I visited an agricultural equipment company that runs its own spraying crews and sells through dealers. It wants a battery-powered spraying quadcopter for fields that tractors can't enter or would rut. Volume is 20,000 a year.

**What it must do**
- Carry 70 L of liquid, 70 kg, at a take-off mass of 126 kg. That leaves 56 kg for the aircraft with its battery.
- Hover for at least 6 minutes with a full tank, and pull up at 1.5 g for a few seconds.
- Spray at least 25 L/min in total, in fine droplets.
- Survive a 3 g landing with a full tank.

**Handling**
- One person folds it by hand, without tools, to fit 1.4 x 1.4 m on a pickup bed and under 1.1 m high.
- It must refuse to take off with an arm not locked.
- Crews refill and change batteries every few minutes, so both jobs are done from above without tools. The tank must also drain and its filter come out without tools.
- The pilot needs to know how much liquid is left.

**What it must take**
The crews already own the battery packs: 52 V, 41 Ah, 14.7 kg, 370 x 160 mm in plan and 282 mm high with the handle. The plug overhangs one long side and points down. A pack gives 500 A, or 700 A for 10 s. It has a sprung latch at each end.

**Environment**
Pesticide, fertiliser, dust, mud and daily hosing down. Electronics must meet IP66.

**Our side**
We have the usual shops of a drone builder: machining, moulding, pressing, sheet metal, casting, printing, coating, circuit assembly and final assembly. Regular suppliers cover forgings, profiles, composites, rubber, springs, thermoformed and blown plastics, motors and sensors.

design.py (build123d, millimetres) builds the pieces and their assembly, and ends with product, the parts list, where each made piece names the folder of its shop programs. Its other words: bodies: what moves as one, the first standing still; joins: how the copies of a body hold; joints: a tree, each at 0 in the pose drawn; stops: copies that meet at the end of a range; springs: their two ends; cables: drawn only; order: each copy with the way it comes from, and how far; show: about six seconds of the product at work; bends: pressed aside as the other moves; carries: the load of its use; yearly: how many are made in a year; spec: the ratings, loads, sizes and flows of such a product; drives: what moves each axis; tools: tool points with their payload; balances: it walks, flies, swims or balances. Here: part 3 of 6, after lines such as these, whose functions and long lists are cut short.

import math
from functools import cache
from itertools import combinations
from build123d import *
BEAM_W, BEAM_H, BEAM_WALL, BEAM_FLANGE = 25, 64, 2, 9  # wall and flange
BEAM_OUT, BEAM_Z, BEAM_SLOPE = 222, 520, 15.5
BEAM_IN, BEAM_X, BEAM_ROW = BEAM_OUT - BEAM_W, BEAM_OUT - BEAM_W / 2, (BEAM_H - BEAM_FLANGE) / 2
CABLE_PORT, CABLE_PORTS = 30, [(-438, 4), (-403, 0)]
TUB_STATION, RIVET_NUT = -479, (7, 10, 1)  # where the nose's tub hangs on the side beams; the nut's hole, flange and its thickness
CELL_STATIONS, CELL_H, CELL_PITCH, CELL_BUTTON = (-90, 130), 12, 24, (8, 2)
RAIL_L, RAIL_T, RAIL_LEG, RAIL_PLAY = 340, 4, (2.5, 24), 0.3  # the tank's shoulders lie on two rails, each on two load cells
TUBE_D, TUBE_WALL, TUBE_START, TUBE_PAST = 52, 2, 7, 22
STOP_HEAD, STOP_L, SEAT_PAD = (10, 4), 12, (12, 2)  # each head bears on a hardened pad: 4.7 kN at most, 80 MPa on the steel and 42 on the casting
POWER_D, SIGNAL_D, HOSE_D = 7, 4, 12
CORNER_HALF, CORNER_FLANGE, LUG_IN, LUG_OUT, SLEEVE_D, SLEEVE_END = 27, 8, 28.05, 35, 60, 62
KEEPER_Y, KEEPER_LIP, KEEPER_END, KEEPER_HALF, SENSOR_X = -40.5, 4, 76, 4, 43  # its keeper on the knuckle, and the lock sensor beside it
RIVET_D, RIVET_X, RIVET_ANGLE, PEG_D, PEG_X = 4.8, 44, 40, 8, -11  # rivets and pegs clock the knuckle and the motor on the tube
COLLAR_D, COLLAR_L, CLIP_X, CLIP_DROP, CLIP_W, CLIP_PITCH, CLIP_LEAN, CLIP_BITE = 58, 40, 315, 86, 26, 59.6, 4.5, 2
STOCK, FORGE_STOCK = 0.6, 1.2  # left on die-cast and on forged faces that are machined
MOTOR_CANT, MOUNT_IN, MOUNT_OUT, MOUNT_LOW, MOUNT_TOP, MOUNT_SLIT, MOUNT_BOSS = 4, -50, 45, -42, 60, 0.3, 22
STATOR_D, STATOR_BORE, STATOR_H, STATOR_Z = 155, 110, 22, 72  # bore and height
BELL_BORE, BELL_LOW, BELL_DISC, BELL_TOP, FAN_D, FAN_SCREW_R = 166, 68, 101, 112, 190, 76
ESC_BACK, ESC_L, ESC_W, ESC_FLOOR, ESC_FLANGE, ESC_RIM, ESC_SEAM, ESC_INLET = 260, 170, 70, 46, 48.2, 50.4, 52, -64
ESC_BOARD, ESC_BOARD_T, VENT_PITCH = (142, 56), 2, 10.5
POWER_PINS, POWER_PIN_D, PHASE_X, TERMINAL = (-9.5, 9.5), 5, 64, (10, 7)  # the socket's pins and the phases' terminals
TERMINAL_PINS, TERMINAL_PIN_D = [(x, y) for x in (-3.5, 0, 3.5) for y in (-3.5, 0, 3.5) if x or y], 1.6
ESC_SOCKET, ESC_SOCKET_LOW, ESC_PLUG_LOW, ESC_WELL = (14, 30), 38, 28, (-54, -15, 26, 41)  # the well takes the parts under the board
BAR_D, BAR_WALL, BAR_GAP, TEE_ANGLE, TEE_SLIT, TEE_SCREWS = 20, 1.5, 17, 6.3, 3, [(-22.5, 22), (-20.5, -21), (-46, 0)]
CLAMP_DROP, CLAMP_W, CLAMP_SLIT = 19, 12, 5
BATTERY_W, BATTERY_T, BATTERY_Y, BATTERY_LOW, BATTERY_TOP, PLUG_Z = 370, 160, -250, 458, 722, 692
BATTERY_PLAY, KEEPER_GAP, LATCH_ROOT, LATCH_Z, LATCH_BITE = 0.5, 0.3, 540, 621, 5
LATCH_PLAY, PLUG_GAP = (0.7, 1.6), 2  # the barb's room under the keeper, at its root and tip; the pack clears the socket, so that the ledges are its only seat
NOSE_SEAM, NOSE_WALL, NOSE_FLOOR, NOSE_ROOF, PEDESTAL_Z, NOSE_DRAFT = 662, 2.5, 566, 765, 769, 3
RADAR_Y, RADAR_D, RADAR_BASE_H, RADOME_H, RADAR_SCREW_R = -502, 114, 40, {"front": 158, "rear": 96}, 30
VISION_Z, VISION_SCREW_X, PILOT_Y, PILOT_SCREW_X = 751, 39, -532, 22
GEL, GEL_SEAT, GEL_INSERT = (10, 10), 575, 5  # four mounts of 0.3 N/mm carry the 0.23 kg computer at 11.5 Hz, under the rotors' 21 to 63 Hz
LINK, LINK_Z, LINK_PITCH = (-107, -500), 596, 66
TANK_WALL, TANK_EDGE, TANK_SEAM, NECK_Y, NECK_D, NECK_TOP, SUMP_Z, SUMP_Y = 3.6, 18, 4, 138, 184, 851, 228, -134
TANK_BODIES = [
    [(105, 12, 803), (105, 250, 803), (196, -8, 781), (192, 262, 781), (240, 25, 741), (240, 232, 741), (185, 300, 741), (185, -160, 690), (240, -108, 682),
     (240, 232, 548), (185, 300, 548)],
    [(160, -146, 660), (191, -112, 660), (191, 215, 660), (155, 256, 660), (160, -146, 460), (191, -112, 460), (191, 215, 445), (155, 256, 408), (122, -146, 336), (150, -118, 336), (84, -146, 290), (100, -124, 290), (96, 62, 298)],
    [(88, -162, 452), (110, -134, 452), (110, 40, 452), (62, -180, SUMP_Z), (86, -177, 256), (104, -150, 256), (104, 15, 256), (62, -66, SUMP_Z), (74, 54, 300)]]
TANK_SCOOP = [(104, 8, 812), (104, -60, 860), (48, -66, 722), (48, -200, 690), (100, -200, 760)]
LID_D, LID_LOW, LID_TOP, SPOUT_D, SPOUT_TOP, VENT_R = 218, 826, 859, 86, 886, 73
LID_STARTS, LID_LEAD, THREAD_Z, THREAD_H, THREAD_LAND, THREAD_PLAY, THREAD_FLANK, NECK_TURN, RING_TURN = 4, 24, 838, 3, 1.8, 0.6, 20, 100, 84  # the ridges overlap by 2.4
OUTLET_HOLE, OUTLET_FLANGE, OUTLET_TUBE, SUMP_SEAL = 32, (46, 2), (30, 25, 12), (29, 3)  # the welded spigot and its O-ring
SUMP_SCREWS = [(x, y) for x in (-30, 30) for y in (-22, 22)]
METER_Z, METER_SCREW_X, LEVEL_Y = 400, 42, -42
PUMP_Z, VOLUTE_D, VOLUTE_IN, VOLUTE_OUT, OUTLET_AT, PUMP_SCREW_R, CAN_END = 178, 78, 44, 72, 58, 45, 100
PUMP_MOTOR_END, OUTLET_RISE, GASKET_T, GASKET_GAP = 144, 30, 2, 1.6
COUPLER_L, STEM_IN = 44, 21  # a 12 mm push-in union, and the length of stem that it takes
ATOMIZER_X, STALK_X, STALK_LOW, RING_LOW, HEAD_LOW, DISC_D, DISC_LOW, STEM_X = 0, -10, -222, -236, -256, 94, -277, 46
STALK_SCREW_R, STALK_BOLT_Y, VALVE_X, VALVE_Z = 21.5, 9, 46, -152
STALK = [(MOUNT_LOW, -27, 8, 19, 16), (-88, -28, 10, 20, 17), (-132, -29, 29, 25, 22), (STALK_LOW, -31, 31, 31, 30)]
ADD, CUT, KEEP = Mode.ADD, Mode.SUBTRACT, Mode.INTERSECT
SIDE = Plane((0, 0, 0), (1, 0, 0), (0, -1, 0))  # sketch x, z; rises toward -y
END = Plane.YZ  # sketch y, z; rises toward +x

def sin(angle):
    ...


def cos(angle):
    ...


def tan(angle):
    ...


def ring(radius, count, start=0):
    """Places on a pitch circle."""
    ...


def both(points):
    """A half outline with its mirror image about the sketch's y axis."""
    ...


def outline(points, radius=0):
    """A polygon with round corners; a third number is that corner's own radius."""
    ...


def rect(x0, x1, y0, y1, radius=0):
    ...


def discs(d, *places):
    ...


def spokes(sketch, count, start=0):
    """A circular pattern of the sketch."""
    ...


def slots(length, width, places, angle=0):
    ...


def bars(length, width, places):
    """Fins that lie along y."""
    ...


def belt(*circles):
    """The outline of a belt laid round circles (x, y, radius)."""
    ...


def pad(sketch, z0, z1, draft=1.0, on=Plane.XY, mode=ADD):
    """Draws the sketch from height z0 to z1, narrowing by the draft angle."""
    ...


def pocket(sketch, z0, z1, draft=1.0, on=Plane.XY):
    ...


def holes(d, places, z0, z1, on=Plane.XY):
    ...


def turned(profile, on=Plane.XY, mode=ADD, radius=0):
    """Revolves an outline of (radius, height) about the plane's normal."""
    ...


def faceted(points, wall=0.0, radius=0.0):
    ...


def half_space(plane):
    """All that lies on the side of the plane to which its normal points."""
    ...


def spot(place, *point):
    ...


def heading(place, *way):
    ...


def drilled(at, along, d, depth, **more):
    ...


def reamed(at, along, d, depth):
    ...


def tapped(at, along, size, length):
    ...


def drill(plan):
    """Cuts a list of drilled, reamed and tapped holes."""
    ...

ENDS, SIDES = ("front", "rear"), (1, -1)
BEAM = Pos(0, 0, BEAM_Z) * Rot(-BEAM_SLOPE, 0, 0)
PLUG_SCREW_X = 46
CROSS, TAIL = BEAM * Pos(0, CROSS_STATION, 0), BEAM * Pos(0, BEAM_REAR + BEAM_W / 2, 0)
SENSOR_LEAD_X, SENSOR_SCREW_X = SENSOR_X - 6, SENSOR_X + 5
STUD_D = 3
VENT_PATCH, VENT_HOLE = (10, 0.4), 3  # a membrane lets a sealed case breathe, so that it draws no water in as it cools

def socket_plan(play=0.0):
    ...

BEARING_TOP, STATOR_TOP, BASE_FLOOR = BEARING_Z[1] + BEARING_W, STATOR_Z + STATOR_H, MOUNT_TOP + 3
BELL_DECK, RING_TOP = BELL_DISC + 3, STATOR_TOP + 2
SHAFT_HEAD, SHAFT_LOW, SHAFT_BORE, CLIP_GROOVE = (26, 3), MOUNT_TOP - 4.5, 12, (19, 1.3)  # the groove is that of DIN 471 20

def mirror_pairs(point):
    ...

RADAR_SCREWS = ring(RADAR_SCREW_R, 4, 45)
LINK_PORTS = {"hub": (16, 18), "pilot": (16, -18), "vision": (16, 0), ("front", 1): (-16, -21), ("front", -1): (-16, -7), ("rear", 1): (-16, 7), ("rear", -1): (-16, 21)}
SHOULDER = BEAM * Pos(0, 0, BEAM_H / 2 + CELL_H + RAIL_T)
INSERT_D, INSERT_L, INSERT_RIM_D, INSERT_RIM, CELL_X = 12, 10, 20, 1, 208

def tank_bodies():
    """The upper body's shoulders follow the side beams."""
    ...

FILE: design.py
@cache
def tank_body(wall):
    upper, *lower = (faceted(both(points), wall, TANK_EDGE) for points in tank_bodies())
    r, bore, step = NECK_D / 2 - wall, NECK_D / 2 - wall * 0.8, wall * tan(20)  # the wall thins as it is blown into the thread
    with BuildPart() as p:
        add(upper)
        for body in lower:
            add(body)
            fillet(p.edges(Select.NEW), TANK_SEAM + wall)
        turned([(0, 770), (r + 5, 770), (r + 5, 812 - step), (r, 818 - step, 3 + wall), (r, 826), (bore, 832), (bore, NECK_TOP + 40), (0, NECK_TOP + 40)], Plane((0, NECK_Y, 0)))
        fillet(p.edges(Select.NEW), 3 + wall)
        add(faceted(both(TANK_SCOOP), -wall, 12), mode=CUT)
    return p.part


def ridges(crest, way, z, turn):
    """The starts of the lid's thread; way is 1 on the neck and -1 in the lid."""
    root, flank = crest - way * (THREAD_H + 0.8), THREAD_LAND / 2 + (THREAD_H + 0.8) * tan(THREAD_FLANK)
    with BuildPart(mode=Mode.PRIVATE) as p:
        section = outline([(root, z - flank), (crest, z - THREAD_LAND / 2), (crest, z + THREAD_LAND / 2), (root, z + flank)]).moved(Plane.XZ.location)
        sweep(section, Edge.make_helix(LID_LEAD, LID_LEAD * turn / 360, crest, (0, 0, z)), is_frenet=True)
    return [p.part.rotate(Axis.Z, 360 * k / LID_STARTS) for k in range(LID_STARTS)]


def tank_blown():
    """The outside, as the mould has it."""
    with BuildPart() as p:
        add(tank_body(0))
        add([Pos(0, NECK_Y) * ridge for ridge in ridges(NECK_D / 2 + THREAD_H, 1, THREAD_Z, NECK_TURN)])
    return p.part


def sump_front(z):
    (_, y0, z0), (_, y1, z1) = TANK_BODIES[2][0], TANK_BODIES[2][3]
    return y0 + (y1 - y0) * (z - z0) / (z1 - z0)


METER = Plane((0, sump_front(METER_Z), METER_Z), (1, 0, 0), (0, -1, sump_front(METER_Z + 1) - sump_front(METER_Z)))
CELL_INSERTS = [drilled(spot(SHOULDER, side * CELL_X, s, 0), heading(BEAM, 0, 0, 1), INSERT_D, 5) for side in SIDES for s in CELL_STATIONS]
SUMP_INSERTS = [drilled((x, SUMP_Y + y, SUMP_Z), (0, 0, 1), INSERT_D, 5) for x, y in SUMP_SCREWS]
METER_INSERTS = [drilled(METER.from_local_coords((side * METER_SCREW_X, 0)), -METER.z_dir, INSERT_D, 5) for side in SIDES]
SCOOP_FALL = Vector(TANK_SCOOP[2]) - Vector(TANK_SCOOP[0])
LEVEL = Plane((0, LEVEL_Y, TANK_SCOOP[0][2] + SCOOP_FALL.Z * (LEVEL_Y - TANK_SCOOP[0][1]) / SCOOP_FALL.Y), (1, 0, 0), (0, SCOOP_FALL.Z, -SCOOP_FALL.Y))
LEVEL_INSERT = [drilled(LEVEL.origin, -LEVEL.z_dir, INSERT_D, 5)]
INSERTS = CELL_INSERTS + SUMP_INSERTS + METER_INSERTS + LEVEL_INSERT
TANK_HOLES = [*INSERTS, drilled((0, SUMP_Y, SUMP_Z), (0, 0, 1), OUTLET_HOLE, 5)]


def make_tank():
    with BuildPart() as p:
        add(tank_blown())
        add(tank_body(TANK_WALL), mode=CUT)
        add(half_space(Plane.XY.offset(NECK_TOP)), mode=CUT)
        drill(TANK_HOLES)
    return p.part


RAIL_STATION = sum(CELL_STATIONS) / 2
RAIL_SEATS = [(0, s - RAIL_STATION) for s in CELL_STATIONS]
RAIL_RECESS, RAIL_HOLE = INSERT_RIM_D + 0.6, CELL_BUTTON[0] + 0.3  # for an insert's rim and a load cell's button


def rail_section():
    """An angle whose round heel lies in the corner between the tank's shoulder and its lower wall; its leg backs that wall, clear of the side beam."""
    heel, toe, (thick, deep) = TANK_BODIES[1][1][0] + RAIL_PLAY - CELL_X, BEAM_OUT - CELL_X, RAIL_LEG
    return outline([(heel, 0, TANK_SEAM), (heel, -deep), (heel + thick, -deep), (heel + thick, -RAIL_T, 2), (toe, -RAIL_T), (toe, 0)], 1)


def make_tank_rail():
    """Carries a shoulder over its whole length, and runs on past it, so that no sawn end bears on the plastic."""
    with BuildPart() as p:
        pad(rail_section(), -RAIL_L / 2, RAIL_L / 2, 0, SIDE)
        holes(RAIL_RECESS, RAIL_SEATS, -INSERT_RIM, 0)
        holes(RAIL_HOLE, RAIL_SEATS, -RAIL_T, 0)
    return p.part


SPOUT_BORE, LID_UNDER, SKIRT_R, STRAP_X, STRAP_D = 62, LID_TOP - 3, NECK_D / 2 + THREAD_H + THREAD_PLAY, 48, 5
LID_RING_R, LID_RING_LOW, LID_REBATE = SKIRT_R + 3.2, LID_LOW + 4, 1
RING_THREAD_Z = THREAD_Z - THREAD_LAND - 0.05 - (THREAD_H - THREAD_PLAY) * tan(THREAD_FLANK)


def make_tank_lid():
    """Its spout is for filling from a hose, and four cups hold the breathers."""
    spout, vents = SPOUT_D / 2, ring(VENT_R, 4)
    with BuildPart() as p:
        pad(outline(ring(LID_D / 2 + 2, 12, 15), 40), LID_LOW, LID_TOP, 1.5)
        pad(spokes(rect(LID_D / 2 - 5, LID_D / 2 - 0.5, -20, 20, 1), 6, 30), LID_LOW, LID_TOP - 1.5, 1.5)  # grips
        pocket(outline(ring(LID_D / 2 - 0.8, 12, 15), 37), LID_LOW, LID_UNDER, 1.5)
        turned([(LID_RING_R, LID_UNDER + 1), (LID_RING_R + 2, LID_UNDER + 1), (LID_RING_R + 1.8, LID_UNDER - 2.5), (LID_RING_R + 0.2, LID_UNDER - 2.5)])  # centres the ring
        turned([(0, LID_TOP - 1), (spout, LID_TOP - 1), (spout - 1, SPOUT_TOP, 2), (0, SPOUT_TOP)])
        turned([(0, LID_UNDER - 1), (spout - 2.7, LID_UNDER - 1), (spout - 3.7, SPOUT_TOP - 3), (SPOUT_BORE / 2, SPOUT_TOP - 3), (SPOUT_BORE / 2, SPOUT_TOP), (0, SPOUT_TOP)], mode=CUT)
        pad(discs(24, *vents), LID_UNDER + 1, LID_TOP - 7, 5)
        pocket(discs(19, *vents), LID_TOP, LID_TOP - 4.5, 5)
        holes(BREATHER_D, vents, LID_TOP - 8, LID_TOP)
        holes(STRAP_D - 0.3, [(STRAP_X, 0)], LID_UNDER, LID_TOP)
    return p.part


BREATHER_D = 6


def make_lid_ring():
    """The lid's thread, with a rebate that holds the gasket's rim. It is a piece of its own, welded in, whose starts don't overlap, so that a plain mould opens on it"""
    seat, waist = LID_UNDER - LID_GASKET[2] - 0.1, RING_THREAD_Z + LID_LEAD * RING_TURN / 720
    with BuildPart() as p:
        turned([(SKIRT_R + 0.2, LID_RING_LOW), (LID_RING_R + 0.3, LID_RING_LOW), (LID_RING_R, LID_UNDER), (SKIRT_R + LID_REBATE + 0.05, LID_UNDER), (SKIRT_R + LID_REBATE, seat), (SKIRT_R + 0.25, seat), (SKIRT_R, waist)])
        add(ridges(NECK_D / 2 + THREAD_PLAY, -1, RING_THREAD_Z, RING_TURN))
    return p.part


def make_spout_cap():
    """A rubber plug with a pull tab; its bead catches under the spout's lip, and its strap ends in a barb that is pulled through the lid and seals its hole."""
    top = SPOUT_TOP + 3
    with BuildPart() as p:
        pad(belt((0, 0, 37), (STRAP_X, 0, 5), (-40, 0, 9)), SPOUT_TOP, top, 10)
        turned([(SPOUT_BORE / 2 - 3, SPOUT_TOP), (SPOUT_BORE / 2 + 0.2, SPOUT_TOP), (SPOUT_BORE / 2 + 0.2, SPOUT_TOP - 3.1), (SPOUT_BORE / 2 + 0.6, SPOUT_TOP - 4.2), (SPOUT_BORE / 2 - 1, SPOUT_TOP - 10), (SPOUT_BORE / 2 - 2.7, SPOUT_TOP - 10)])
        r = STRAP_D / 2
        turned([(0, SPOUT_TOP), (r + 0.3, SPOUT_TOP), (r, LID_TOP), (r, LID_UNDER - 0.1), (r + 0.5, LID_UNDER - 0.6), (r - 1, LID_UNDER - 6), (0, LID_UNDER - 6)], Plane((STRAP_X, 0, 0)))
        pad(slots(8, 4, [(STRAP_X, 0)], 90), top - 1, top + 9, 3)
    return p.part


# One gasket lies on each side of the strainer's rim: the upper is caught in the lid, the lower in a groove of the strainer
LID_GASKET, NECK_GASKET, LID_SQUEEZE = (2 * (SKIRT_R + LID_REBATE) + 0.3, NECK_D - 8, 2.5), (NECK_D + 1, NECK_D - 8.6, 2.5), 0.4


def make_lid_gasket():
    return sleeve(*LID_GASKET)


def make_neck_gasket():
    return sleeve(*NECK_GASKET)


# ---------------------------------------------------------------- pumps
MANIFOLD_TOP, MANIFOLD_FLANGE, SPIGOT_D, SPIGOT_IN = SUMP_Z - INSERT_RIM - PUMP_Z, 4, 26, 32
SUMP_FLANGE, GLAND_TOP = (39, 30), SUMP_Z - OUTLET_FLANGE[1] - PUMP_Z
GLAND_R, GLAND_LOW = OUTLET_TUBE[0] / 2 + 0.8 * SUMP_SEAL[1], GLAND_TOP - 4.4  # the ring is squeezed a fifth between spigot and bore, however the tank's floor gives
FILTER_D, FILTER_LOW, FILTER_TOP, THROAT = 28, -33, 33, 27  # the screen stands in the cap and reaches into the inlet's throat
CAP_THREAD, CAP_PITCH, CAP_SEAT, CAP_NOSE, CAP_RELIEF, CAP_LOW, CAP_D = 36, 2, -30, -17, (33, 3), -41, 50
SUMP_GASKET, CAP_RECESS = (44, CAP_RELIEF[0] - 0.3, 2), 1.6  # the cap's gasket; the rim round its recess sets the squeeze
DRAIN_THREAD = [drilled((0, 0, CAP_SEAT + CAP_RECESS), (0, 0, 1), CAP_THREAD - CAP_PITCH, 17, tap=CAP_THREAD, tap_depth=13, pitch=CAP_PITCH)]


def pump_place(side):
    """z along the pump's axis, x out along its outlet."""
    return Location(Plane((0, SUMP_Y, PUMP_Z), (0, -cos(OUTLET_RISE), sin(OUTLET_RISE)), (side, 0, 0)))


def manifold_cores():
    """The inlet with the flange's holes, the filter's chamber, and the two branches."""
    guide, step = OUTLET_TUBE[0] / 2 + 0.2, GLAND_TOP - OUTLET_TUBE[2] - 0.5
    recess, throat, gasket = OUTLET_FLANGE[0] / 2 + 0.5, FILTER_D / 2 + 0.1, SUMP_GASKET[0] / 2 + 0.8
    with BuildPart() as inlet:
        turned([(0, THROAT + 1), (throat, THROAT + 1), (throat + 0.1, step), (guide, step), (guide + 0.1, GLAND_LOW), (GLAND_R, GLAND_LOW), (GLAND_R + 0.04, GLAND_TOP - 0.8), (GLAND_R + 0.4, GLAND_TOP - 0.2),
                (recess, GLAND_TOP - 0.2), (recess + 0.1, MANIFOLD_TOP), (0, MANIFOLD_TOP)])
        pad(discs(5.5, *SUMP_SCREWS), MANIFOLD_TOP, MANIFOLD_TOP - MANIFOLD_FLANGE - 0.5, 0)
    with BuildPart() as chamber:
        turned([(0, CAP_SEAT), (gasket + 0.1, CAP_SEAT), (gasket, CAP_SEAT + CAP_RECESS), (16.9, CAP_SEAT + CAP_RECESS), (16.3, THROAT), (throat + 0.8, THROAT), (throat, THROAT + 1), (0, THROAT + 1)])
    with BuildPart() as branch:
        turned([(0, 0), (11, 0), (11.4, SPIGOT_IN), (SPIGOT_D / 2 - 0.1, SPIGOT_IN), (SPIGOT_D / 2 + 0.1, VOLUTE_IN), (0, VOLUTE_IN)], END)
    return inlet.part, Rot(0, 0, 90) * chamber.part, branch.part, Rot(0, 0, 180) * branch.part


def make_manifold(machined=True):
    """Takes the liquid from the sump through a screen to both pumps, which are welded into its branches; the cap under it is the lowest point, and drains the tank."""
    x, y = SUMP_FLANGE
    with BuildPart() as p:
        pad(rect(-x, x, MANIFOLD_TOP - MANIFOLD_FLANGE - 0.2, MANIFOLD_TOP + 2), 0, y, 0.6, SIDE)
        mirror(about=Plane.XZ)
        pad(rect(-x - 1, x + 1, -y, y, 8), 0, MANIFOLD_TOP, 0, mode=KEEP)
        turned([(0, CAP_SEAT), (CAP_D / 2, CAP_SEAT), (CAP_D / 2, CAP_SEAT + 4.5), (21.4, CAP_SEAT + 6), (21.4, -14), (20, -11), (19.5, THROAT + 2), (18.2, THROAT + 4),
                (18.2, GLAND_LOW - 4), (GLAND_R + 3.2, GLAND_LOW - 2), (GLAND_R + 3.2, MANIFOLD_TOP - 1), (0, MANIFOLD_TOP - 1)])
        turned([(0, -VOLUTE_IN), (15.8, -VOLUTE_IN), (15.8, -SPIGOT_IN + 2), (14.4, -SPIGOT_IN + 5), (14.4, SPIGOT_IN - 5), (15.8, SPIGOT_IN - 2), (15.8, VOLUTE_IN), (0, VOLUTE_IN)], END)
        add(manifold_cores(), mode=CUT)
        if machined:
            drill(DRAIN_THREAD)
    return p.part


def make_sump_spigot():
    """Spun into the tank's floor, across its pinch-off seam."""
    (flange, thick), (outer, bore, length), shank = OUTLET_FLANGE, OUTLET_TUBE, OUTLET_HOLE / 2 + 0.025
    with BuildPart() as p:
        turned([(bore / 2 + 0.2, TANK_WALL), (shank - 0.5, TANK_WALL), (shank, TANK_WALL - 0.6), (shank, 0), (flange / 2, 0), (flange / 2 - 0.1, -thick), (outer / 2 + 0.03, -thick),
                (outer / 2 - 0.07, 2 - thick - length), (outer / 2 - 0.8, -thick - length), (bore / 2, -thick - length)])
    return p.part


def make_filter_cap(machined=True):
    """Unscrews by hand and brings the screen and the sediment out with it."""
    r, seat, (relief, wide) = CAP_THREAD / 2, FILTER_D / 2 - 0.03, CAP_RELIEF
    with BuildPart() as p:
        turned([(0, CAP_LOW), (15.8, CAP_LOW, 1), (16.1, CAP_SEAT - 3), (CAP_D / 2 - 0.1, CAP_SEAT - 3), (CAP_D / 2, CAP_SEAT), (r + 0.35, CAP_SEAT), (r + 0.2, CAP_NOSE), (seat + 0.7, CAP_NOSE),
                (seat + 0.2, CAP_NOSE - 0.8), (seat, CAP_SEAT), (seat, FILTER_LOW), (13, FILTER_LOW), (12.8, CAP_LOW + 3, 1), (0, CAP_LOW + 3)])
        pad(spokes(rect(14.6, CAP_D / 2 - 0.5, -1.2, 1.2), 8), CAP_SEAT - 2, CAP_LOW + 1)
        if machined:
            turned([(r - 1.2, CAP_NOSE), (r, CAP_NOSE - 1.2), (r, CAP_SEAT + wide), (relief / 2, CAP_SEAT + wide), (relief / 2, CAP_SEAT), (r + 2, CAP_SEAT), (r + 2, CAP_NOSE)], mode=CUT)
    return p.part


def make_sump_gasket():
    with BuildPart() as p:
        pad(discs(SUMP_GASKET[0]) - discs(SUMP_GASKET[1]), 0, SUMP_GASKET[2], 0)
    return p.part


PUMP_SCREWS, OUTLET_END, CAN_FLANGE = ring(PUMP_SCREW_R, 4, 45), 47 + STEM_IN, VOLUTE_OUT + GASKET_GAP
OUTLET = Plane((0, 0, OUTLET_AT), z_dir=(1, 0, 0))
SPIDER_T, SPIDER_TOP = 2.2, 57.8  # its three ribs end 0.2 short of the pin's head


def outlet_core():
    with BuildPart() as p:
        turned([(0, 30), (4.1, 30), (4.47, OUTLET_END), (0, OUTLET_END)], OUTLET)
    return p.part


def make_pump_casing():
    """A spider in the inlet backs the impeller's pin, which the impeller's thrust draws toward it."""
    r = VOLUTE_D / 2
    with BuildPart() as spider:
        pad(spokes(rect(0, 13, -SPIDER_T / 2, SPIDER_T / 2), 3, 60) + discs(3.6), SPIGOT_IN, SPIDER_TOP + 1, 0.6)
        turned([(0, SPIGOT_IN), (11.5, SPIGOT_IN), (11.5, VOLUTE_IN), (7, VOLUTE_IN), (5, SPIDER_TOP), (0, SPIDER_TOP)], mode=KEEP)
    with BuildPart() as p:
        turned([(0, SPIGOT_IN), (SPIGOT_D / 2 - 0.1, SPIGOT_IN), (SPIGOT_D / 2 + 0.1, VOLUTE_IN), (r - 0.3, VOLUTE_IN, 4), (r, OUTLET_AT), (r - 0.2, VOLUTE_OUT), (0, VOLUTE_OUT)])
        pad(discs(8, *PUMP_SCREWS), OUTLET_AT, CAN_FLANGE)
        pad(spokes(slots(7, 3, [(PUMP_SCREW_R - 5, 0)]), 4, 45), OUTLET_AT, VOLUTE_OUT)
        turned([(0, 30), (7, 30), (7, 45), (HOSE_D / 2, 46), (HOSE_D / 2, OUTLET_END - 0.5), (HOSE_D / 2 - 0.3, OUTLET_END), (0, OUTLET_END)], OUTLET)
        turned([(0, SPIGOT_IN), (10, SPIGOT_IN), (10.3, VOLUTE_IN + 3), (r - 3.8, VOLUTE_IN + 3, 1.5), (r - 3.4, VOLUTE_OUT), (0, VOLUTE_OUT)], mode=CUT)
        add(spider.part)
        add(outlet_core(), mode=CUT)
        pocket(discs(2.9, *PUMP_SCREWS), CAN_FLANGE, OUTLET_AT, 0.55)
    return p.part


PUMP_GASKET, IMPELLER_PIN = (VOLUTE_D + 2, VOLUTE_D - 9), (6, 60, 40)


def make_pump_gasket():
    with BuildPart() as p:
        pad(discs(PUMP_GASKET[0]) - discs(PUMP_GASKET[1]), 0, GASKET_T, 0)
    return p.part


def pump_flange():
    return discs(VOLUTE_D + 4) + discs(10, *PUMP_SCREWS)


def make_pump_can():
    """The closed wall between the wet and the dry magnet; it holds the impeller's pin."""
    z, seat = CAN_FLANGE, (IMPELLER_PIN[0] - 0.07) / 2
    with BuildPart() as p:
        pad(pump_flange(), z, z + 3, 0)
        turned([(32.4, z), (34.5, z), (34.3, z - 2.8), (32.6, z - 2.8)])  # centres the gasket
        turned([(0, z), (19.6, z), (19.2, CAN_END - 6, 2), (6, CAN_END - 6), (5.8, CAN_END + 2.5), (0, CAN_END + 2.5)])
        turned([(0, z), (17.4, z), (17, CAN_END - 8.4), (seat, CAN_END - 8.4), (seat, CAN_END), (0, CAN_END)], mode=CUT)
        holes(3.8, PUMP_SCREWS, z - 1, z + 4)
    return p.part


IMPELLER_DISC, MAGNET_Z, MAGNET_FLAT = (66, 69), (75, 89), 6
IMPELLER_BORE, BUSH_PROUD = 9, 0.5
IMPELLER_BUSH = (IMPELLER_BORE + 0.08, IMPELLER_PIN[0] + 0.05, 31)  # carbon on alumina: its front end takes the thrust on the pin's head
IMPELLER_HUB = (IMPELLER_PIN[1] + 0.3 + BUSH_PROUD, IMPELLER_PIN[1] + 0.3 + IMPELLER_BUSH[2] - BUSH_PROUD)
IMPELLER_HOLE = [reamed((0, 0, IMPELLER_HUB[1]), (0, 0, -1), IMPELLER_BORE, IMPELLER_BUSH[2])]


def make_impeller(machined=True):
    (low, high), (hub, back) = IMPELLER_DISC, IMPELLER_HUB
    with BuildPart() as p:
        turned([(0, hub), (6.4, hub), (6.6, low), (31, low), (31, high), (8, high), (7.9, MAGNET_Z[0]), (7.05, MAGNET_Z[0]), (6.9, back), (0, back)])
        pad(spokes(Pos(19, 4) * Rot(0, 0, 38) * rect(-12, 12, -1.2, 1.2), 7), low, VOLUTE_IN + 4)
        pad(outline([(MAGNET_FLAT, MAGNET_Z[0]), (9, MAGNET_Z[0]), (9, CAN_END), (MAGNET_FLAT - 0.25, CAN_END)]), -9, 9, 0, SIDE, CUT)  # keys the magnet
        for end in IMPELLER_HUB:
            pocket(discs(IMPELLER_BORE - 0.6), end, MAGNET_Z[0], 0.6)
        if machined:
            drill(IMPELLER_HOLE)
    return p.part


# ---------------------------------------------------------------- atomizers
def stalk_body(wall):
    rows = [(z - (wall / STALK_WALL * STALK_TOP if z == MOUNT_LOW else 0), *rest) for z, *rest in STALK]
    return loft([Pos(0, 0, z) * rect(x0 + wall, x1 - wall, wall - y, y - wall, r - wall) for z, x0, x1, y, r in rows], ruled=True, mode=Mode.PRIVATE)


STALK_SCREWS, STALK_WALL, STALK_TOP, VALVE_SCREWS = [(0, side * STALK_SCREW_R) for side in SIDES], 2.5, 3.5, (-14, 14)
SPRAY_MOTOR, STALK_BAND = (35, 48), (63, 22)
MOTOR_SEAT, MOTOR_SEAT_L = SPRAY_MOTOR[0] + 0.1, SPRAY_MOTOR[1] + 1  # heat-conducting paste fills the play
STALK_RIBS = [(90, 9.4, MOUNT_LOW - 2), (270, 9.4, MOUNT_LOW - 2), (180, 6, MOUNT_LOW - 2), (38, 6, -100), (-38, 6, -100)]  # angle, and the width and height from which each tapers toward the rim
VALVE_SEAT = STALK[2][2] + (STALK[3][2] - STALK[2][2]) * (VALVE_Z - STALK[2][0]) / (STALK[3][0] - STALK[2][0])
VALVE_HOLES = [tapped((VALVE_SEAT, 0, VALVE_Z + z), (-1, 0, 0), 3, 9.5) for z in VALVE_SCREWS]
STALK_THREADS = [tapped((x, y, STALK_LOW), (0, 0, 1), 3, 10) for x, y in STALK_SCREWS]
STALK_LEAD = drilled((16, 0, -92), (0, 0, -1), 10, 34)


def make_stalk(machined=True):
    """Hangs under a rear motor. Five bored ribs grip the atomizer's motor and lead its 50 W to the wall, which gives 1 W/K to the downwash: the motor warms by 46 K in one tank."""
    with BuildPart() as ribs:
        for angle, width, top in STALK_RIBS:
            inner = MOTOR_SEAT / 2 - STOCK - (top - STALK_LOW) * tan(0.5)
            pad(rect(inner, 36, -width / 2, width / 2).rotate(Axis.Z, angle), top, STALK_LOW, 0.5)
        pad(rect(21.5, 33, -3.7, 3.7, 1), -100, VALVE_Z - 20, 0.5)
        add(stalk_body(STALK_WALL / 2), mode=KEEP)
    with BuildPart() as p:
        add(stalk_body(0))
        pad(discs(STALK_BAND[0]), STALK_LOW, STALK_LOW + STALK_BAND[1], 0.6)
        add(stalk_body(STALK_WALL), mode=CUT)
        add(ribs.part)
        holes(4.5, [(STALK_X, side * STALK_BOLT_Y) for side in SIDES], MOUNT_LOW + 1, MOUNT_LOW - 5)
        if machined:
            r = MOTOR_SEAT / 2
            turned([(0, STALK_LOW), (r + 0.8, STALK_LOW), (r, STALK_LOW + 0.8), (r, STALK_LOW + MOTOR_SEAT_L), (0, STALK_LOW + MOTOR_SEAT_L)], mode=CUT)
            drill([*VALVE_HOLES, *STALK_THREADS, STALK_LEAD])
    return p.part


SPRAY_MOTOR_SCREWS, LOBE_SCREW, FEED_STUD, FEED_COUPLER_H = [(side * 12.5, 0) for side in SIDES], (32, 0), 8, 25
FEED_THREAD = [drilled((STEM_X, 0, STALK_LOW), (0, 0, -1), 10.5, 14, tap=12, tap_depth=12, pitch=1.5)]
HEAD_GASKET_T, HEAD_GASKET_GAP = 2, 1.6  # the screws' bosses set the gap


def feed_plan(wall=0.0):
    return belt((0, 0, 31.5 - wall), (STEM_X, 0, 10.2 - wall))


def make_feed_ring(machined=True):
    """Leads the liquid from the hose round a tube that keeps it off the shaft."""
    rim = RING_LOW + HEAD_GASKET_GAP
    with BuildPart() as p:
        pad(feed_plan(), STALK_LOW, rim, 1.5)
        pocket(feed_plan(2.9), rim, STALK_LOW - 3, 1.5)
        pad(discs(12.6), STALK_LOW - 2, RING_LOW - 14, 1)
        pad(discs(7.6, *STALK_SCREWS) + discs(5.6, LOBE_SCREW), STALK_LOW - 2, RING_LOW, 1)
        pad(discs(17, (STEM_X, 0)), STALK_LOW - 2, STALK_LOW - FEED_STUD, 2)
        pocket(discs(8.4), RING_LOW - 14, STALK_LOW, 1)
        pocket(discs(10.4, (STEM_X, 0)), STALK_LOW - FEED_STUD, STALK_LOW, 0.6)
        pocket(discs(3.6, *STALK_SCREWS) + discs(3.5, *SPRAY_MOTOR_SCREWS), RING_LOW, STALK_LOW, 0.55)
        pocket(discs(1.8, LOBE_SCREW), RING_LOW, RING_LOW + 11, 0.55)
        if machined:
            drill(FEED_THREAD)
    return p.part

def head_gasket_plan():
    return feed_plan(0.2) - feed_plan(3.1)


def make_head_gasket():
    with BuildPart() as p:
        pad(head_gasket_plan(), 0, HEAD_GASKET_T, 0)
    return p.part


def make_spray_head():
    """Screwed under the feed ring on a gasket, so that it comes off for cleaning and for the motor's screws; its spout drains onto the disc's inner plate."""
    with BuildPart() as p:
        pad(feed_plan(0.4), RING_LOW, RING_LOW - 2.8, 2)
        pad(feed_plan(3.2) - feed_plan(4.6), RING_LOW, RING_LOW + 2, 2)
        turned([(24.8, RING_LOW - 2), (27.6, RING_LOW - 2), (27.2, HEAD_LOW), (25.2, HEAD_LOW)])
        pad(discs(23), RING_LOW - 2, RING_LOW - 16, 1.5)
        pocket(discs(18.4), RING_LOW, RING_LOW - 16, 1)
        holes(3.4, STALK_SCREWS, RING_LOW - 4, RING_LOW)
        holes(2.6, [LOBE_SCREW], RING_LOW - 4, RING_LOW)
    return p.part


DISC_HUB, DISC_SEAT = -252, -263
DISC_PLATE, DISC_EYE, DISC_RIBS = (15, -259.5), (17, -255.5), 12  # radius and height of the inner plate's edge and of the cone's eye


def shaft_flat(play):
    return discs(6 + play) - rect(2.4 + play / 2, 5, -5, 5)


def make_spray_disc():
    """The liquid falls through the cone's eye onto a flat plate, flies off its edge onto the cone's underside, where spin holds it, and runs between the ribs to the rim."""
    r, (plate, level), (eye, lip) = DISC_D / 2, DISC_PLATE, DISC_EYE
    with BuildPart() as ribs:
        pad(spokes(rect(12, r, -1.1, 1.1), DISC_RIBS), lip + 2, DISC_LOW, 0.6)
        pad(spokes(rect(30, r, -1.1, 1.1), DISC_RIBS, 180 / DISC_RIBS), lip + 2, DISC_LOW, 0.6)
        turned([(plate - 2, level), DISC_PLATE, DISC_EYE, (eye + 1, lip + 0.5), (r - 1, DISC_LOW + 1), (r - 1, DISC_LOW + 0.1), (r - 6, DISC_LOW + 0.1), (22, level - 3.5), (plate - 2, level - 2)], mode=KEEP)
    with BuildPart() as p:
        turned([(0, DISC_HUB), (5.3, DISC_HUB), (5.5, level), DISC_PLATE, (plate - 0.2, level - 2.5), (5.5, level - 2.5), (5.3, DISC_SEAT - 2.5), (0, DISC_SEAT - 2.5)])
        turned([DISC_EYE, (eye + 0.2, lip + 2), (eye + 1.2, lip + 2), (r - 0.1, DISC_LOW + 1.6), (r, DISC_LOW), (r - 1.6, DISC_LOW)])
        add(ribs.part)
        pocket(shaft_flat(0.24), DISC_HUB, DISC_SEAT, 0.55)
        holes(3.3, [(0, 0)], DISC_SEAT + 1, DISC_SEAT - 3)
    return p.part


# ---------------------------------------------------------------- standard parts
@cache
def cap_screw(d, length):
    """ISO 4762"""
    r, key = {3: (2.75, 2.5), 4: (3.5, 3), 5: (4.25, 4), 6: (5, 5)}[d]
    with BuildPart() as p:
        turned([(0, -length), (d * 0.38, -length), (d / 2, d * 0.12 - length), (d / 2, 0), (r, 0), (r, d * 0.9), (r - d * 0.08, d), (0, d)])
        pad(outline(ring(key / 2 / cos(30), 6)), d, d * 0.45, 0, mode=CUT)
    return p.part


@cache
def button_screw(d, length):
    """ISO 7380"""
    r, high, key = {3: (2.85, 1.65, 2), 4: (3.8, 2.2, 2.5), 5: (4.75, 2.75, 3), 8: (7, 4.4, 5)}[d]
    with BuildPart() as p:
        turned([(0, -length), (d * 0.38, -length), (d / 2, d * 0.12 - length), (d / 2, 0), (r, 0), (r, high * 0.15), (r * 0.82, high * 0.6), (r * 0.45, high), (0, high)])
        pad(outline(ring(key / 2 / cos(30), 6)), high, high * 0.35, 0, mode=CUT)
    return p.part


def make_stop_screw():
    """DIN 7984 M6"""
    r, high = STOP_HEAD[0] / 2, STOP_HEAD[1]
    with BuildPart() as p:
        turned([(0, -STOP_L), (2.3, -STOP_L), (3, 0.7 - STOP_L), (3, 0), (r, 0), (r, high - 0.2), (r - 0.2, high), (0, high)])
        pad(outline(ring(2 / cos(30), 6)), high, high - 3, 0, mode=CUT)
    return p.part


@cache
def tapping_screw(d, length):
    with BuildPart() as p:
        turned([(0, -length), (d * 0.1, -length), (d / 2, d * 0.8 - length), (d / 2, 0), (d * 0.95, 0), (d * 0.95, d * 0.48), (d * 0.62, d * 0.83), (0, d * 0.83)])
        pad(outline(ring(d * 0.4, 6)), d, d * 0.4, 0, mode=CUT)
    return p.part


SHOULDER_SCREW = {8: (6, 11, 6.5, 5.5, 4), 10: (8, 13, 8, 7, 5)}  # ISO 7379: thread, its length, head radius and height, key


@cache
def shoulder_screw(d, length):
    thread, run, r, high, key = SHOULDER_SCREW[d]
    with BuildPart() as p:
        turned([(0, -length - run), (thread / 2 - 0.6, -length - run), (thread / 2, 0.6 - length - run), (thread / 2, -length), (d / 2 - 0.4, -length), (d / 2 - 0.02, 0.4 - length),
                (d / 2 - 0.02, 0), (r, 0), (r, high - 0.6), (r - 0.6, high), (0, high)])
        pad(outline(ring(key / 2 / cos(30), 6)), high, high * 0.4, 0, mode=CUT)
    return p.part


@cache
def nut(d, thin=False):
    """ISO 10511, or ISO 4035 if thin"""
    flats, high, top = {3: (5.5, 2.4, 3.9), 4: (7, 3.2, 5), 5: (8, 4.7, 6.2), 6: (10, 5.2, 7), 8: (13, 6.8, 9.2), 12: (18, 6, 6)}[d]
    with BuildPart() as p:
        pad(outline(ring(flats / 2 / cos(30), 6)), 0, d / 2 if thin else high, 0)
        if not thin:
            pad(discs(flats * 0.94), high, top, 15)
        holes(d, [(0, 0)], 0, top)
    return p.part


def sleeve(outer, bore, length):
    with BuildPart() as p:
        pad(discs(outer) - discs(bore), 0, length, 0)
    return p.part


def vent_patch():
    with BuildPart() as p:
        pad(discs(VENT_PATCH[0]), 0, VENT_PATCH[1], 0)
    return p.part


def o_ring(bore, cord):
    with BuildPart() as p:
        Torus((bore + cord) / 2, cord / 2)
    return p.part


def flanged_bush(bore, length):
    """A wrapped plain bearing; its flange lies on z = 0."""
    r = bore / 2
    with BuildPart() as p:
        turned([(r, 1), (r + 4, 1), (r + 4, 0), (r + 1.02, 0), (r + 1.02, 0.5 - length), (r + 0.7, -length), (r, -length)])
    return p.part


def dowel(d, length):
    with BuildPart() as p:
        turned([(0, 0), (d * 0.4, 0), (d / 2, d * 0.1), (d / 2, length - d * 0.1), (d * 0.4, length), (0, length)])
    return p.part


def headed_pin(d, length):
    """Its head lies under z = 0."""
    with BuildPart() as p:
        turned([(0, -2), (d / 2 + 1.5, -2), (d / 2 + 2, -1.5), (d / 2 + 2, 0), (d / 2, 0), (d / 2, length - 1), (d / 2 - 0.6, length), (0, length)])
    return p.part


def blind_rivet():
    """As set; its head lies on z = 0."""
    r, bulb = RIVET_D / 2, 3.2
    grip = SLEEVE_D / 2 - math.sqrt((TUBE_D / 2 - TUBE_WALL) ** 2 - bulb ** 2)
    with BuildPart() as p:
        turned([(1.3, 1.3), (3, 1.1), (4.75, 0.3), (4.75, 0), (r, 0), (r, -grip), (bulb, -grip), (bulb, -grip - 1.5), (r, -grip - 3), (1.3, -grip - 3)])
    return p.part


def make_rivet_nut():
    """As set; its flange lies on z = 0."""
    hole, flange, thick = RIVET_NUT
    r = hole / 2
    with BuildPart() as p:
        turned([(2.7, thick), (flange / 2, thick), (flange / 2, 0), (r, 0), (r, -BEAM_WALL), (r + 1, -BEAM_WALL), (r + 1, -BEAM_WALL - 1.2), (r, -4), (r, -10), (2.5, -10), (2.5, -4), (2.7, -4)])
    return p.part


def make_collar_stud():
    """Its head lies on z = 0."""
    r, grip = STUD_D / 2, (COLLAR_D - TUBE_D) / 2 + TUBE_WALL + 0.1
    with BuildPart() as p:
        turned([(0, 1.4), (3, 1.2), (4.5, 0.4), (4.5, 0), (r, 0), (r, -grip), (r + 0.3, -grip - 0.4), (r - 0.6, -grip - 3), (0, -grip - 3)])
    return p.part


LAMP_LEAD, TIE_W, TIE_T = BAR_D / 2 + SIGNAL_D / 2 + 0.2, 4.8, 1.3


def make_cable_tie():
    """Drawn tight round a crossbar and the lead under it."""
    loop = lambda wall: belt((0, 0, BAR_D / 2 + wall), (0, -LAMP_LEAD, SIGNAL_D / 2 + 0.2 + wall))
    with BuildPart() as p:
        pad(loop(TIE_T) + rect(-3, 3, BAR_D / 2, BAR_D / 2 + 5, 1) - loop(0), -TIE_W / 2, TIE_W / 2, 0, END)
    return p.part


def make_circlip():
    with BuildPart() as p:
        pad(discs(25, (0.7, 0)) + discs(5, (-11.5, 4.5), (-11.5, -4.5)) - discs(CLIP_GROOVE[0]) - rect(-15, 0, -1.5, 1.5), 0, -1.2, 0)
    return p.part


def cable_lug(stud, palm, barrel, out, high):
    with BuildPart() as p:
        pad(slots(out + stud + 2, 2 * stud + 1, [(out / 2 - 2, 0)]) - discs(stud + 0.3), 0, palm, 0)
        pad(discs(barrel, (out, 0)), 0, high, 0)
    return p.part


def make_phase_terminal():
    side, high = TERMINAL
    with BuildPart() as p:
        pad(rect(-side / 2, side / 2, -side / 2, side / 2, 1) - discs(5), 0, high, 0)
        pad(discs(TERMINAL_PIN_D, *TERMINAL_PINS), 0, -ESC_BOARD_T - 0.5, 0)
    return p.part


PHASE_PALM, PHASE_BARREL = 1.5, 15


def make_phase_lug():
    with BuildPart() as p:
        pad(slots(13, 10, [(1.5, 0)]) - discs(5.3), 0, PHASE_PALM, 0)
        pad(discs(8, (0, 4.05)), 6, PHASE_BARREL, 0, END)
    return p.part


def make_controller_socket():
    """Soldered under the board, and sealed into the tray's floor."""
    with BuildPart() as p:
        pad(socket_plan(), ESC_SOCKET_LOW, BOARD_Z, 0)
        pad(discs(POWER_PIN_D, *[(ESC_INLET, y) for y in POWER_PINS]), BOARD_Z, BOARD_Z + ESC_BOARD_T + 1, 0)
        pocket(socket_plan(-1.5), ESC_SOCKET_LOW, BOARD_Z - 2, 0)
    return p.part


def make_controller_plug():
    with BuildPart() as p:
        pad(socket_plan(), ESC_PLUG_LOW, ESC_SOCKET_LOW, 0)
        pad(socket_plan(-1.55), ESC_SOCKET_LOW, BOARD_Z - 2.2, 0)
    return p.part


def make_feed_coupler():
    """Screws into the feed ring on an O-ring; z = 0 is its seat."""
    with BuildPart() as p:
        pad(outline(ring(19 / 2 / cos(30), 6)), 0, 9, 0)
        turned([(0, -FEED_STUD), (5.2, -FEED_STUD), (6, 0.8 - FEED_STUD), (6, 0), (9.3, 0), (9.3, FEED_COUPLER_H - 3), (8, FEED_COUPLER_H - 2), (8, FEED_COUPLER_H), (0, FEED_COUPLER_H)])
        holes(HOSE_D, [(0, 0)], FEED_COUPLER_H - STEM_IN, FEED_COUPLER_H)
        holes(8.5, [(0, 0)], -FEED_STUD, FEED_COUPLER_H)
    return p.part


def make_coupler():
    r, bore, stop = 10, HOSE_D / 2 - 0.02, COUPLER_L - STEM_IN
    with BuildPart() as p:
        turned([(bore, 0), (r - 2, 0), (r - 2, 2), (r, 3), (r, 17), (r - 1, 18), (r - 1, COUPLER_L - 18), (r, COUPLER_L - 17), (r, COUPLER_L - 3), (r - 2, COUPLER_L - 2), (r - 2, COUPLER_L),
                (bore, COUPLER_L), (bore, stop), (4.5, stop), (4.5, STEM_IN), (bore, STEM_IN)])
    return p.part


def port_grommet():
    """Its flange lies on z = 0."""
    r = CABLE_PORT / 2
    with BuildPart() as p:
        turned([(r - 1, 1), (r + 2, 1), (r + 2, 0), (r + 0.1, 0), (r + 0.1, -BEAM_WALL), (r + 0.8, -BEAM_WALL), (r - 0.2, -BEAM_WALL - 1.5), (r - 1, -BEAM_WALL - 1.5)])
    return p.part


# ---------------------------------------------------------------- bought units
def make_stator():
    """36 wound teeth on a 155 x 22 stack."""
    with BuildPart() as p:
        pad(discs(STATOR_D) - discs(STATOR_BORE), STATOR_Z, STATOR_TOP, 0)
        pad(spokes(rect(60.5, 75.5, -4.3, 4.3), 36), STATOR_Z - 3, STATOR_TOP + 3, 0)
    return p.part


def make_magnet_ring():
    """42 magnets in a steel ring, with an air gap of 0.7."""
    inner = STATOR_D / 2 + 0.7
    with BuildPart() as p:
        pad(discs(BELL_BORE - 0.06) - discs(2 * inner + 5), STATOR_Z - 2, RING_TOP, 0)
        pad(spokes(rect(inner, inner + 3, -4.8, 4.8), 42), STATOR_Z, STATOR_TOP, 0)
    return p.part


PLUG_Y, PLUG_BLADE, PLUG_BLADE_X, PLUG_SIGNALS, PLUG_PIN_D, PLUG_PIN_X, PLUG_FLOAT = -114, (24, 4), 16, (18, 7), 7, 29, 1.2


def make_battery():
    x, y, low, top = BATTERY_W / 2, BATTERY_T / 2, BATTERY_LOW, BATTERY_TOP
    deck, corners = top - 22, lambda x0, r: rect(x0, x, -y, 32 - y, r) + rect(x0, x, y - 32, y, r)
    with BuildPart() as p:
        pad(rect(-20, x - 4, 4 - y, y - 4, 10), low + 4, deck, 0)
        pad(rect(-20, x - 2, 2 - y, y - 2, 10), low + 4, low + 16, 0)
        pad(corners(x - 12, 5) + rect(-20, x, -30, 30, 2), low, deck, 0)
        pad(corners(x - 42, 5), low, low + 30, 0)
        pad(corners(x - 48, 5), deck - 4, top, 0)
        pad(slots(100, 3.5, [(60 + 7.2 * k, 0) for k in range(7)], 90), deck, deck + 5, 0)
        pocket(Sketch([rect(26 + 46 * k, 64 + 46 * k, low + 32, top - 50, 4) for k in range(3)]), y - 4, y - 6, 0, SIDE)
        pocket(Sketch([rect(-18, 18, low + 22 + 10 * k, low + 28 + 10 * k) for k in range(6)]), y - 4, y - 14, 0, SIDE)
        handle = [(-20, top + 18), (92, top + 18, 20), (125, top + 4, 20), (x, top + 4, 4), (x, deck - 2), (x - 14, deck - 2), (x - 14, top - 6, 4), (122, top - 6, 20), (90, top + 8, 20), (-20, top + 8)]
        pad(outline(handle), -14, 14, 0, SIDE)
        holes(7, [(x - 45, 0), (x - 15, 0)], top + 2.5, top + 5)
        pad(rect(-20, 60, -138, 10 - y, 10), PLUG_Z, top - 8, 2)
        pad(slots(*PLUG_BLADE, [(PLUG_BLADE_X, PLUG_Y)], 90), PLUG_Z, PLUG_Z - 20, 0)
        pad(slots(*PLUG_SIGNALS, [(0, PLUG_Y)], 90), PLUG_Z, PLUG_Z - 12, 0)
        turned([(0, PLUG_Z), (PLUG_PIN_D / 2, PLUG_Z), (PLUG_PIN_D / 2, PLUG_Z - 19), (1, PLUG_Z - 25), (0, PLUG_Z - 25)], Plane((PLUG_PIN_X, PLUG_Y, 0)))
        for side in SIDES:
            pocket(outline([(side * (y - 4.5), low), (side * y, low), (side * y, low + 8)]), -20, x, 0, END)
        pocket(rect(x - 18, x + 1, -13, 13), LATCH_ROOT, deck - 3, 0)
        split(bisect_by=Plane.YZ)
        mirror(about=Plane.YZ)
    return p.part


def make_battery_latch():
    """A sprung arm at each end of the pack: it springs against the edge of the guide's keeper, its barb lies under that with a slope too flat to cam out, and a thumb beside the handle presses it in"""
    x, top, (root, tip) = BATTERY_W / 2, BATTERY_TOP - 28, (LATCH_Z - play for play in LATCH_PLAY)
    seat = x + KEEPER_GAP
    barb = seat + LATCH_BITE
    with BuildPart() as p:
        pad(outline([(x - 5, LATCH_ROOT), (x, LATCH_ROOT), (x, tip - 11), (barb, tip - 2), (barb, tip), (seat, root), (seat, top - 14), (x + 3, top - 11), (x + 3, top), (x - 5, top)]), -12, 12, 0, SIDE)
    return p.part


PLUS_POLE, MINUS_POLE = (0, -386, 660), (0, -394, 678)


def make_battery_socket():
    """Its contacts float in their slots, and the battery's two tapered pins draw them into line."""
    foot = Plane(CROSS * Pos(0, 0, BEAM_H / 2))
    with BuildPart() as p:
        pad(rect(-55, 55, -12, 12, 5), 0, 6, 0, foot)
        pad(rect(-36, 36, -12, 9, 3), 0, 24, 0, foot)
        pad(rect(-38, 38, -388, -338, 6), NOSE_SEAM + 2, PLUG_Z - PLUG_GAP, 0)
        pad(discs(17, PLUS_POLE[:2]), NOSE_SEAM + 6, PLUS_POLE[2], 0)
        pad(discs(17, MINUS_POLE[::2]), 386, -MINUS_POLE[1], 0, SIDE)
        y, room = BATTERY_Y + PLUG_Y, 2 * PLUG_FLOAT
        pocket(slots(*[size + room for size in PLUG_BLADE], mirror_pairs((PLUG_BLADE_X, y)), 90) + slots(*[size + room for size in PLUG_SIGNALS], [(0, y)], 90), PLUG_Z, PLUG_Z - 22, 0)
        holes(PLUG_PIN_D + room, mirror_pairs((PLUG_PIN_X, y)), PLUG_Z, PLUG_Z - 26)
        holes(5.5, mirror_pairs((PLUG_SCREW_X, 0)), 0, 6, foot)
    return p.part


def radar(end):
    with BuildPart() as p:
        turned([(0, 3), (44, 3), (44, 32), (30, 36), (12, 36), (12, 42), (0, 42)])
        pad(rect(-42, 42, -12, 12, 4), 42, RADAR_BASE_H + RADOME_H[end] - 12, 0)
        holes(4, RADAR_SCREWS, 3, 12)
    return p.part


def make_lock_sensor():
    """Rides on the arm and looks at the lever's web, 1 away: it reports only an arm that is home with its lever shut."""
    with BuildPart() as p:
        pad(rect(SENSOR_X - 10, SENSOR_X + 10, -4, 4, 1), -KEEPER_Y, 7 - KEEPER_Y, 0, SIDE)
        holes(3.2, [(SENSOR_SCREW_X, 0)], -KEEPER_Y, 3 - KEEPER_Y, SIDE)
        holes(6.2, [(SENSOR_SCREW_X, 0)], 3 - KEEPER_Y, 8 - KEEPER_Y, SIDE)
    return p.part


def make_gel_mount():
    """As loaded, with a stud at each end."""
    d, high = GEL
    with BuildPart() as p:
        turned([(0, -GEL_INSERT), (1.5, -GEL_INSERT), (1.5, 0), (d / 2, 0), (d / 2, 1), (d / 2 - 1.5, high / 2, 4), (d / 2, high - 1), (d / 2, high), (1.5, high), (1.5, high + 8), (0, high + 8)])
    return p.part


def make_radio_link():
    with BuildPart() as p:
        pad(slots(LINK_PITCH + 10, 12, [(0, 0)], 90), 0, 3, 0)
        pad(rect(-22, 22, -28, 28, 4), 0, 16, 0)
        pad(bars(52, 1.6, [4 * k for k in range(-2, 3)]), 16, 26, 0)
        pad(discs(7, *LINK_PORTS.values()), 16, 22, 0)
        holes(3.8, [(0, side * LINK_PITCH / 2) for side in SIDES], 0, 3)
    return p.part


def make_satellite_antenna():
    with BuildPart() as p:
        turned([(0, -11), (6, -11), (6, 0), (22.5, 0), (21, 40, 3), (0, 40)])
    return p.part


def make_rod_antenna():
    with BuildPart() as p:
        turned([(0, -8), (3, -8), (3, 0), (8, 0), (8, 4), (5.5, 8), (4.6, 74, 4), (0, 74)])
    return p.part


FISHEYE = [Plane((side * 82, 0, 14), (0, 1, 0), (side * sin(20), 0, cos(20))) for side in SIDES]


def make_vision_bar():
    with BuildPart() as p:
        add(faceted(both([(97, 12, 0), (97, -12, 0), (96, 10, 8), (96, -10, 8), (64, 12, 18), (64, -12, 18), (66, 14, 0), (66, -14, 0)])))
        for lens in FISHEYE:
            pad(discs(19), -5, 2, 0, lens)
        holes(2.6, mirror_pairs((VISION_SCREW_X, 0)), 0, 19)
    return p.part


def make_fisheye():
    with BuildPart() as p:
        turned([(0, 2), (7, 2), (7, 7, 4.9), (0, 7)])
    return p.part


def make_pilot_camera():
    with BuildPart() as p:
        add(faceted(both([(31, -22, 0), (31, 20, 0), (29, -26, -14), (29, 18, -14), (20, -24, -24), (20, 14, -24)])))
        turned([(0, -17), (12, -17, 3), (12, 17, 3), (0, 17)], Plane((0, -10, -28), z_dir=(1, 0, 0)))
        pad(discs(13, (0, -28)), 12, 24, 0, SIDE)
        holes(3.2, mirror_pairs((PILOT_SCREW_X, 0)), 0, -6)
        holes(6.5, mirror_pairs((PILOT_SCREW_X, 0)), -6, -30)
    return p.part


LAMP_TAB, LAMP_DROP, LAMP_FACE = 17, 55, 12
LAMP_LEDS = [(14 * i, 15 * j - 7.5 - LAMP_DROP) for i in range(-2, 3) for j in range(2)]
LAMP_WINDOW = rect(-37, 37, -LAMP_DROP - 17, 17 - LAMP_DROP, 4)


def make_lamp():
    with BuildPart() as p:
        pad(rect(-43, 43, -LAMP_DROP - 22, 22 - LAMP_DROP, 8), LAMP_FACE + 3, -18, 6, SIDE)
        pocket(LAMP_WINDOW, LAMP_FACE + 3, LAMP_FACE, 0, SIDE)
        yoke = outline(both([(40, -40), (30, -26), (LAMP_TAB + 6, -26), (LAMP_TAB + 6, -13), (LAMP_TAB - 6, -13), (LAMP_TAB - 6, -26)])) - rect(-24, 24, -36, -30)
        pad(yoke, -CLAMP_SLIT / 2, CLAMP_SLIT / 2, 0, SIDE)
        holes(4.5, mirror_pairs((LAMP_TAB, -CLAMP_DROP)), -3, 3, SIDE)
    return p.part


def make_lamp_lens():
    with BuildPart() as p:
        pad(LAMP_WINDOW, LAMP_FACE, LAMP_FACE + 0.6, 0, SIDE)
        pad(discs(11.5, *LAMP_LEDS), LAMP_FACE + 0.6, LAMP_FACE + 3, 35, SIDE)
    return p.part


CELL_TAB, CELL_GRIP = 5, 7


def make_load_cell():
    """Stands on a side beam, with its button in the tank's rail; its tab is screwed to the beam's outer face."""
    out, bolt, r, top = BEAM_W / 2, [(CELL_X - BEAM_X, 0)], CELL_BUTTON[0] / 2, CELL_H + CELL_BUTTON[1]
    with BuildPart() as p:
        pad(rect(-out, out + CELL_TAB, -20, 20, 3), 0, CELL_H, 0)
        turned([(0, CELL_H), (r, CELL_H), (r, top - 0.5), (r - 0.5, top), (0, top)], Plane((*bolt[0], 0)))
        pad(rect(-19, 19, -11, 1, 3), out, out + CELL_TAB, 0, END)
        holes(5.5, mirror_pairs((CELL_PITCH / 2, BEAM_ROW - BEAM_H / 2)), out, out + CELL_TAB, END)
        holes(5.5, bolt, 0, top)
        holes(10, bolt, 0, CELL_H + RAIL_T - CELL_GRIP)
    return p.part


def make_tank_insert():
    """Spun in its hole until shank and rim melt into the wall. The stainless insert's head, 11 across, lies flush in the rim and takes the screw's clamping force"""
    r, rim = INSERT_D / 2 + 0.025, INSERT_RIM_D / 2
    with BuildPart() as p:
        turned([(2.5, INSERT_RIM), (rim, INSERT_RIM), (rim, 0), (r, 0), (r, 0.6 - INSERT_L), (r - 0.6, -INSERT_L), (0, -INSERT_L), (0, 1.2 - INSERT_L), (2.5, 1.2 - INSERT_L)])
    return p.part


METER_IN, METER_OUT = (13, -50, 20), (66, 18, 20)


def make_spray_controller():
    with BuildPart() as p:
        pad(rect(-52, 52, -36, 36, 8), INSERT_RIM, 32, 3)
        pad(discs(16, (-22, 16), (0, 16), (22, 16)), 32, 40, 0)
        pad(discs(18, *mirror_pairs((METER_IN[0], METER_IN[2]))), 30, -METER_IN[1], 0, SIDE)
        pad(discs(18, METER_OUT[1:]), -METER_OUT[0], METER_OUT[0], 0, END)
        holes(5.5, mirror_pairs((METER_SCREW_X, 0)), 0, 5)
        holes(10, mirror_pairs((METER_SCREW_X, 0)), 5, 33)
    return p.part


def make_level_sensor():
    with BuildPart() as p:
        turned([(2.75, INSERT_RIM), (INSERT_RIM_D / 2 + 0.3, INSERT_RIM), (INSERT_RIM_D / 2 + 0.3, 0), (17, 0), (16, 10, 3), (4.6, 10), (4.6, 5), (2.75, 5)])
    return p.part


STRAINER_RIM = 0.8
STRAINER_Z = NECK_TOP + LID_GASKET[2] - LID_SQUEEZE


def make_strainer():
    r = NECK_D / 2
    with BuildPart() as p:
        seat, under = NECK_GASKET[1] / 2 + 0.15, -NECK_GASKET[2] - 0.1
        turned([(r - 0.5, 0), (r - 0.5, STRAINER_RIM), (seat - 0.8, STRAINER_RIM), (seat - 0.8, under - 2), (r - 22, -79.4), (0, -79.4), (0, -80), (r - 21.5, -80), (seat - 0.2, under - 2.5), (seat + 0.9, under),
                (seat, under), (seat, 0)])
    return p.part


def make_sump_filter():
    """The frame of the screen; the mesh in its windows isn't drawn."""
    with BuildPart() as p:
        pad(discs(FILTER_D) - discs(FILTER_D - 3), FILTER_LOW, FILTER_TOP, 0)
        pad(spokes(rect(8.5, FILTER_D, -8.2, 8.2), 4), CAP_NOSE + 1, THROAT - 1, 0, mode=CUT)
    return p.part


def make_breather():
    with BuildPart() as p:
        turned([(0, -6), (BREATHER_D / 2 - 0.5, -6), (BREATHER_D / 2 + 0.7, -2.6), (BREATHER_D / 2, -2.6), (BREATHER_D / 2, 0), (7, 0), (6, 2.5), (0, 2.5)])
    return p.part


MOTOR_FLANGE = CAN_FLANGE + 3


def make_pump_motor():
    z = MOTOR_FLANGE
    with BuildPart() as p:
        pad(pump_flange(), z, z + 4, 0)
        turned([(0, z), (35, z), (34, 112), (31, 114), (30, PUMP_MOTOR_END - 6, 3), (22, PUMP_MOTOR_END - 6), (21, PUMP_MOTOR_END), (0, PUMP_MOTOR_END)])
        for angle in (90, 180, 270):
            pad(outline([(32, -14), (50, -10), (62, -7), (62, 7), (50, 10), (32, 14)], 2), z, z + 14, 0, Plane(Rot(0, 0, angle)))
        pad(spokes(rect(28, 34, -1.5, 1.5), 12, 15), 112, PUMP_MOTOR_END - 12, 0)
        turned([(0, z), (29, z), (29, 109), (4.03, 109), (4.03, 130), (0, 130)], mode=CUT)
        holes(3.8, PUMP_SCREWS, z, z + 4)
    return p.part


def make_impeller_magnet():
    with BuildPart() as p:
        pad(discs(32) - (discs(14.06) - rect(MAGNET_FLAT, 9, -9, 9)), 0, MAGNET_Z[1] - MAGNET_Z[0], 0)
    return p.part


def make_pump_rotor():
    with BuildPart() as p:
        turned([(20.4, MOTOR_FLANGE + 1), (27, MOTOR_FLANGE + 1), (27, 108.5), (4, 108.5), (4, 129.9), (0, 129.9), (0, 104), (20.4, 104)])
    return p.part
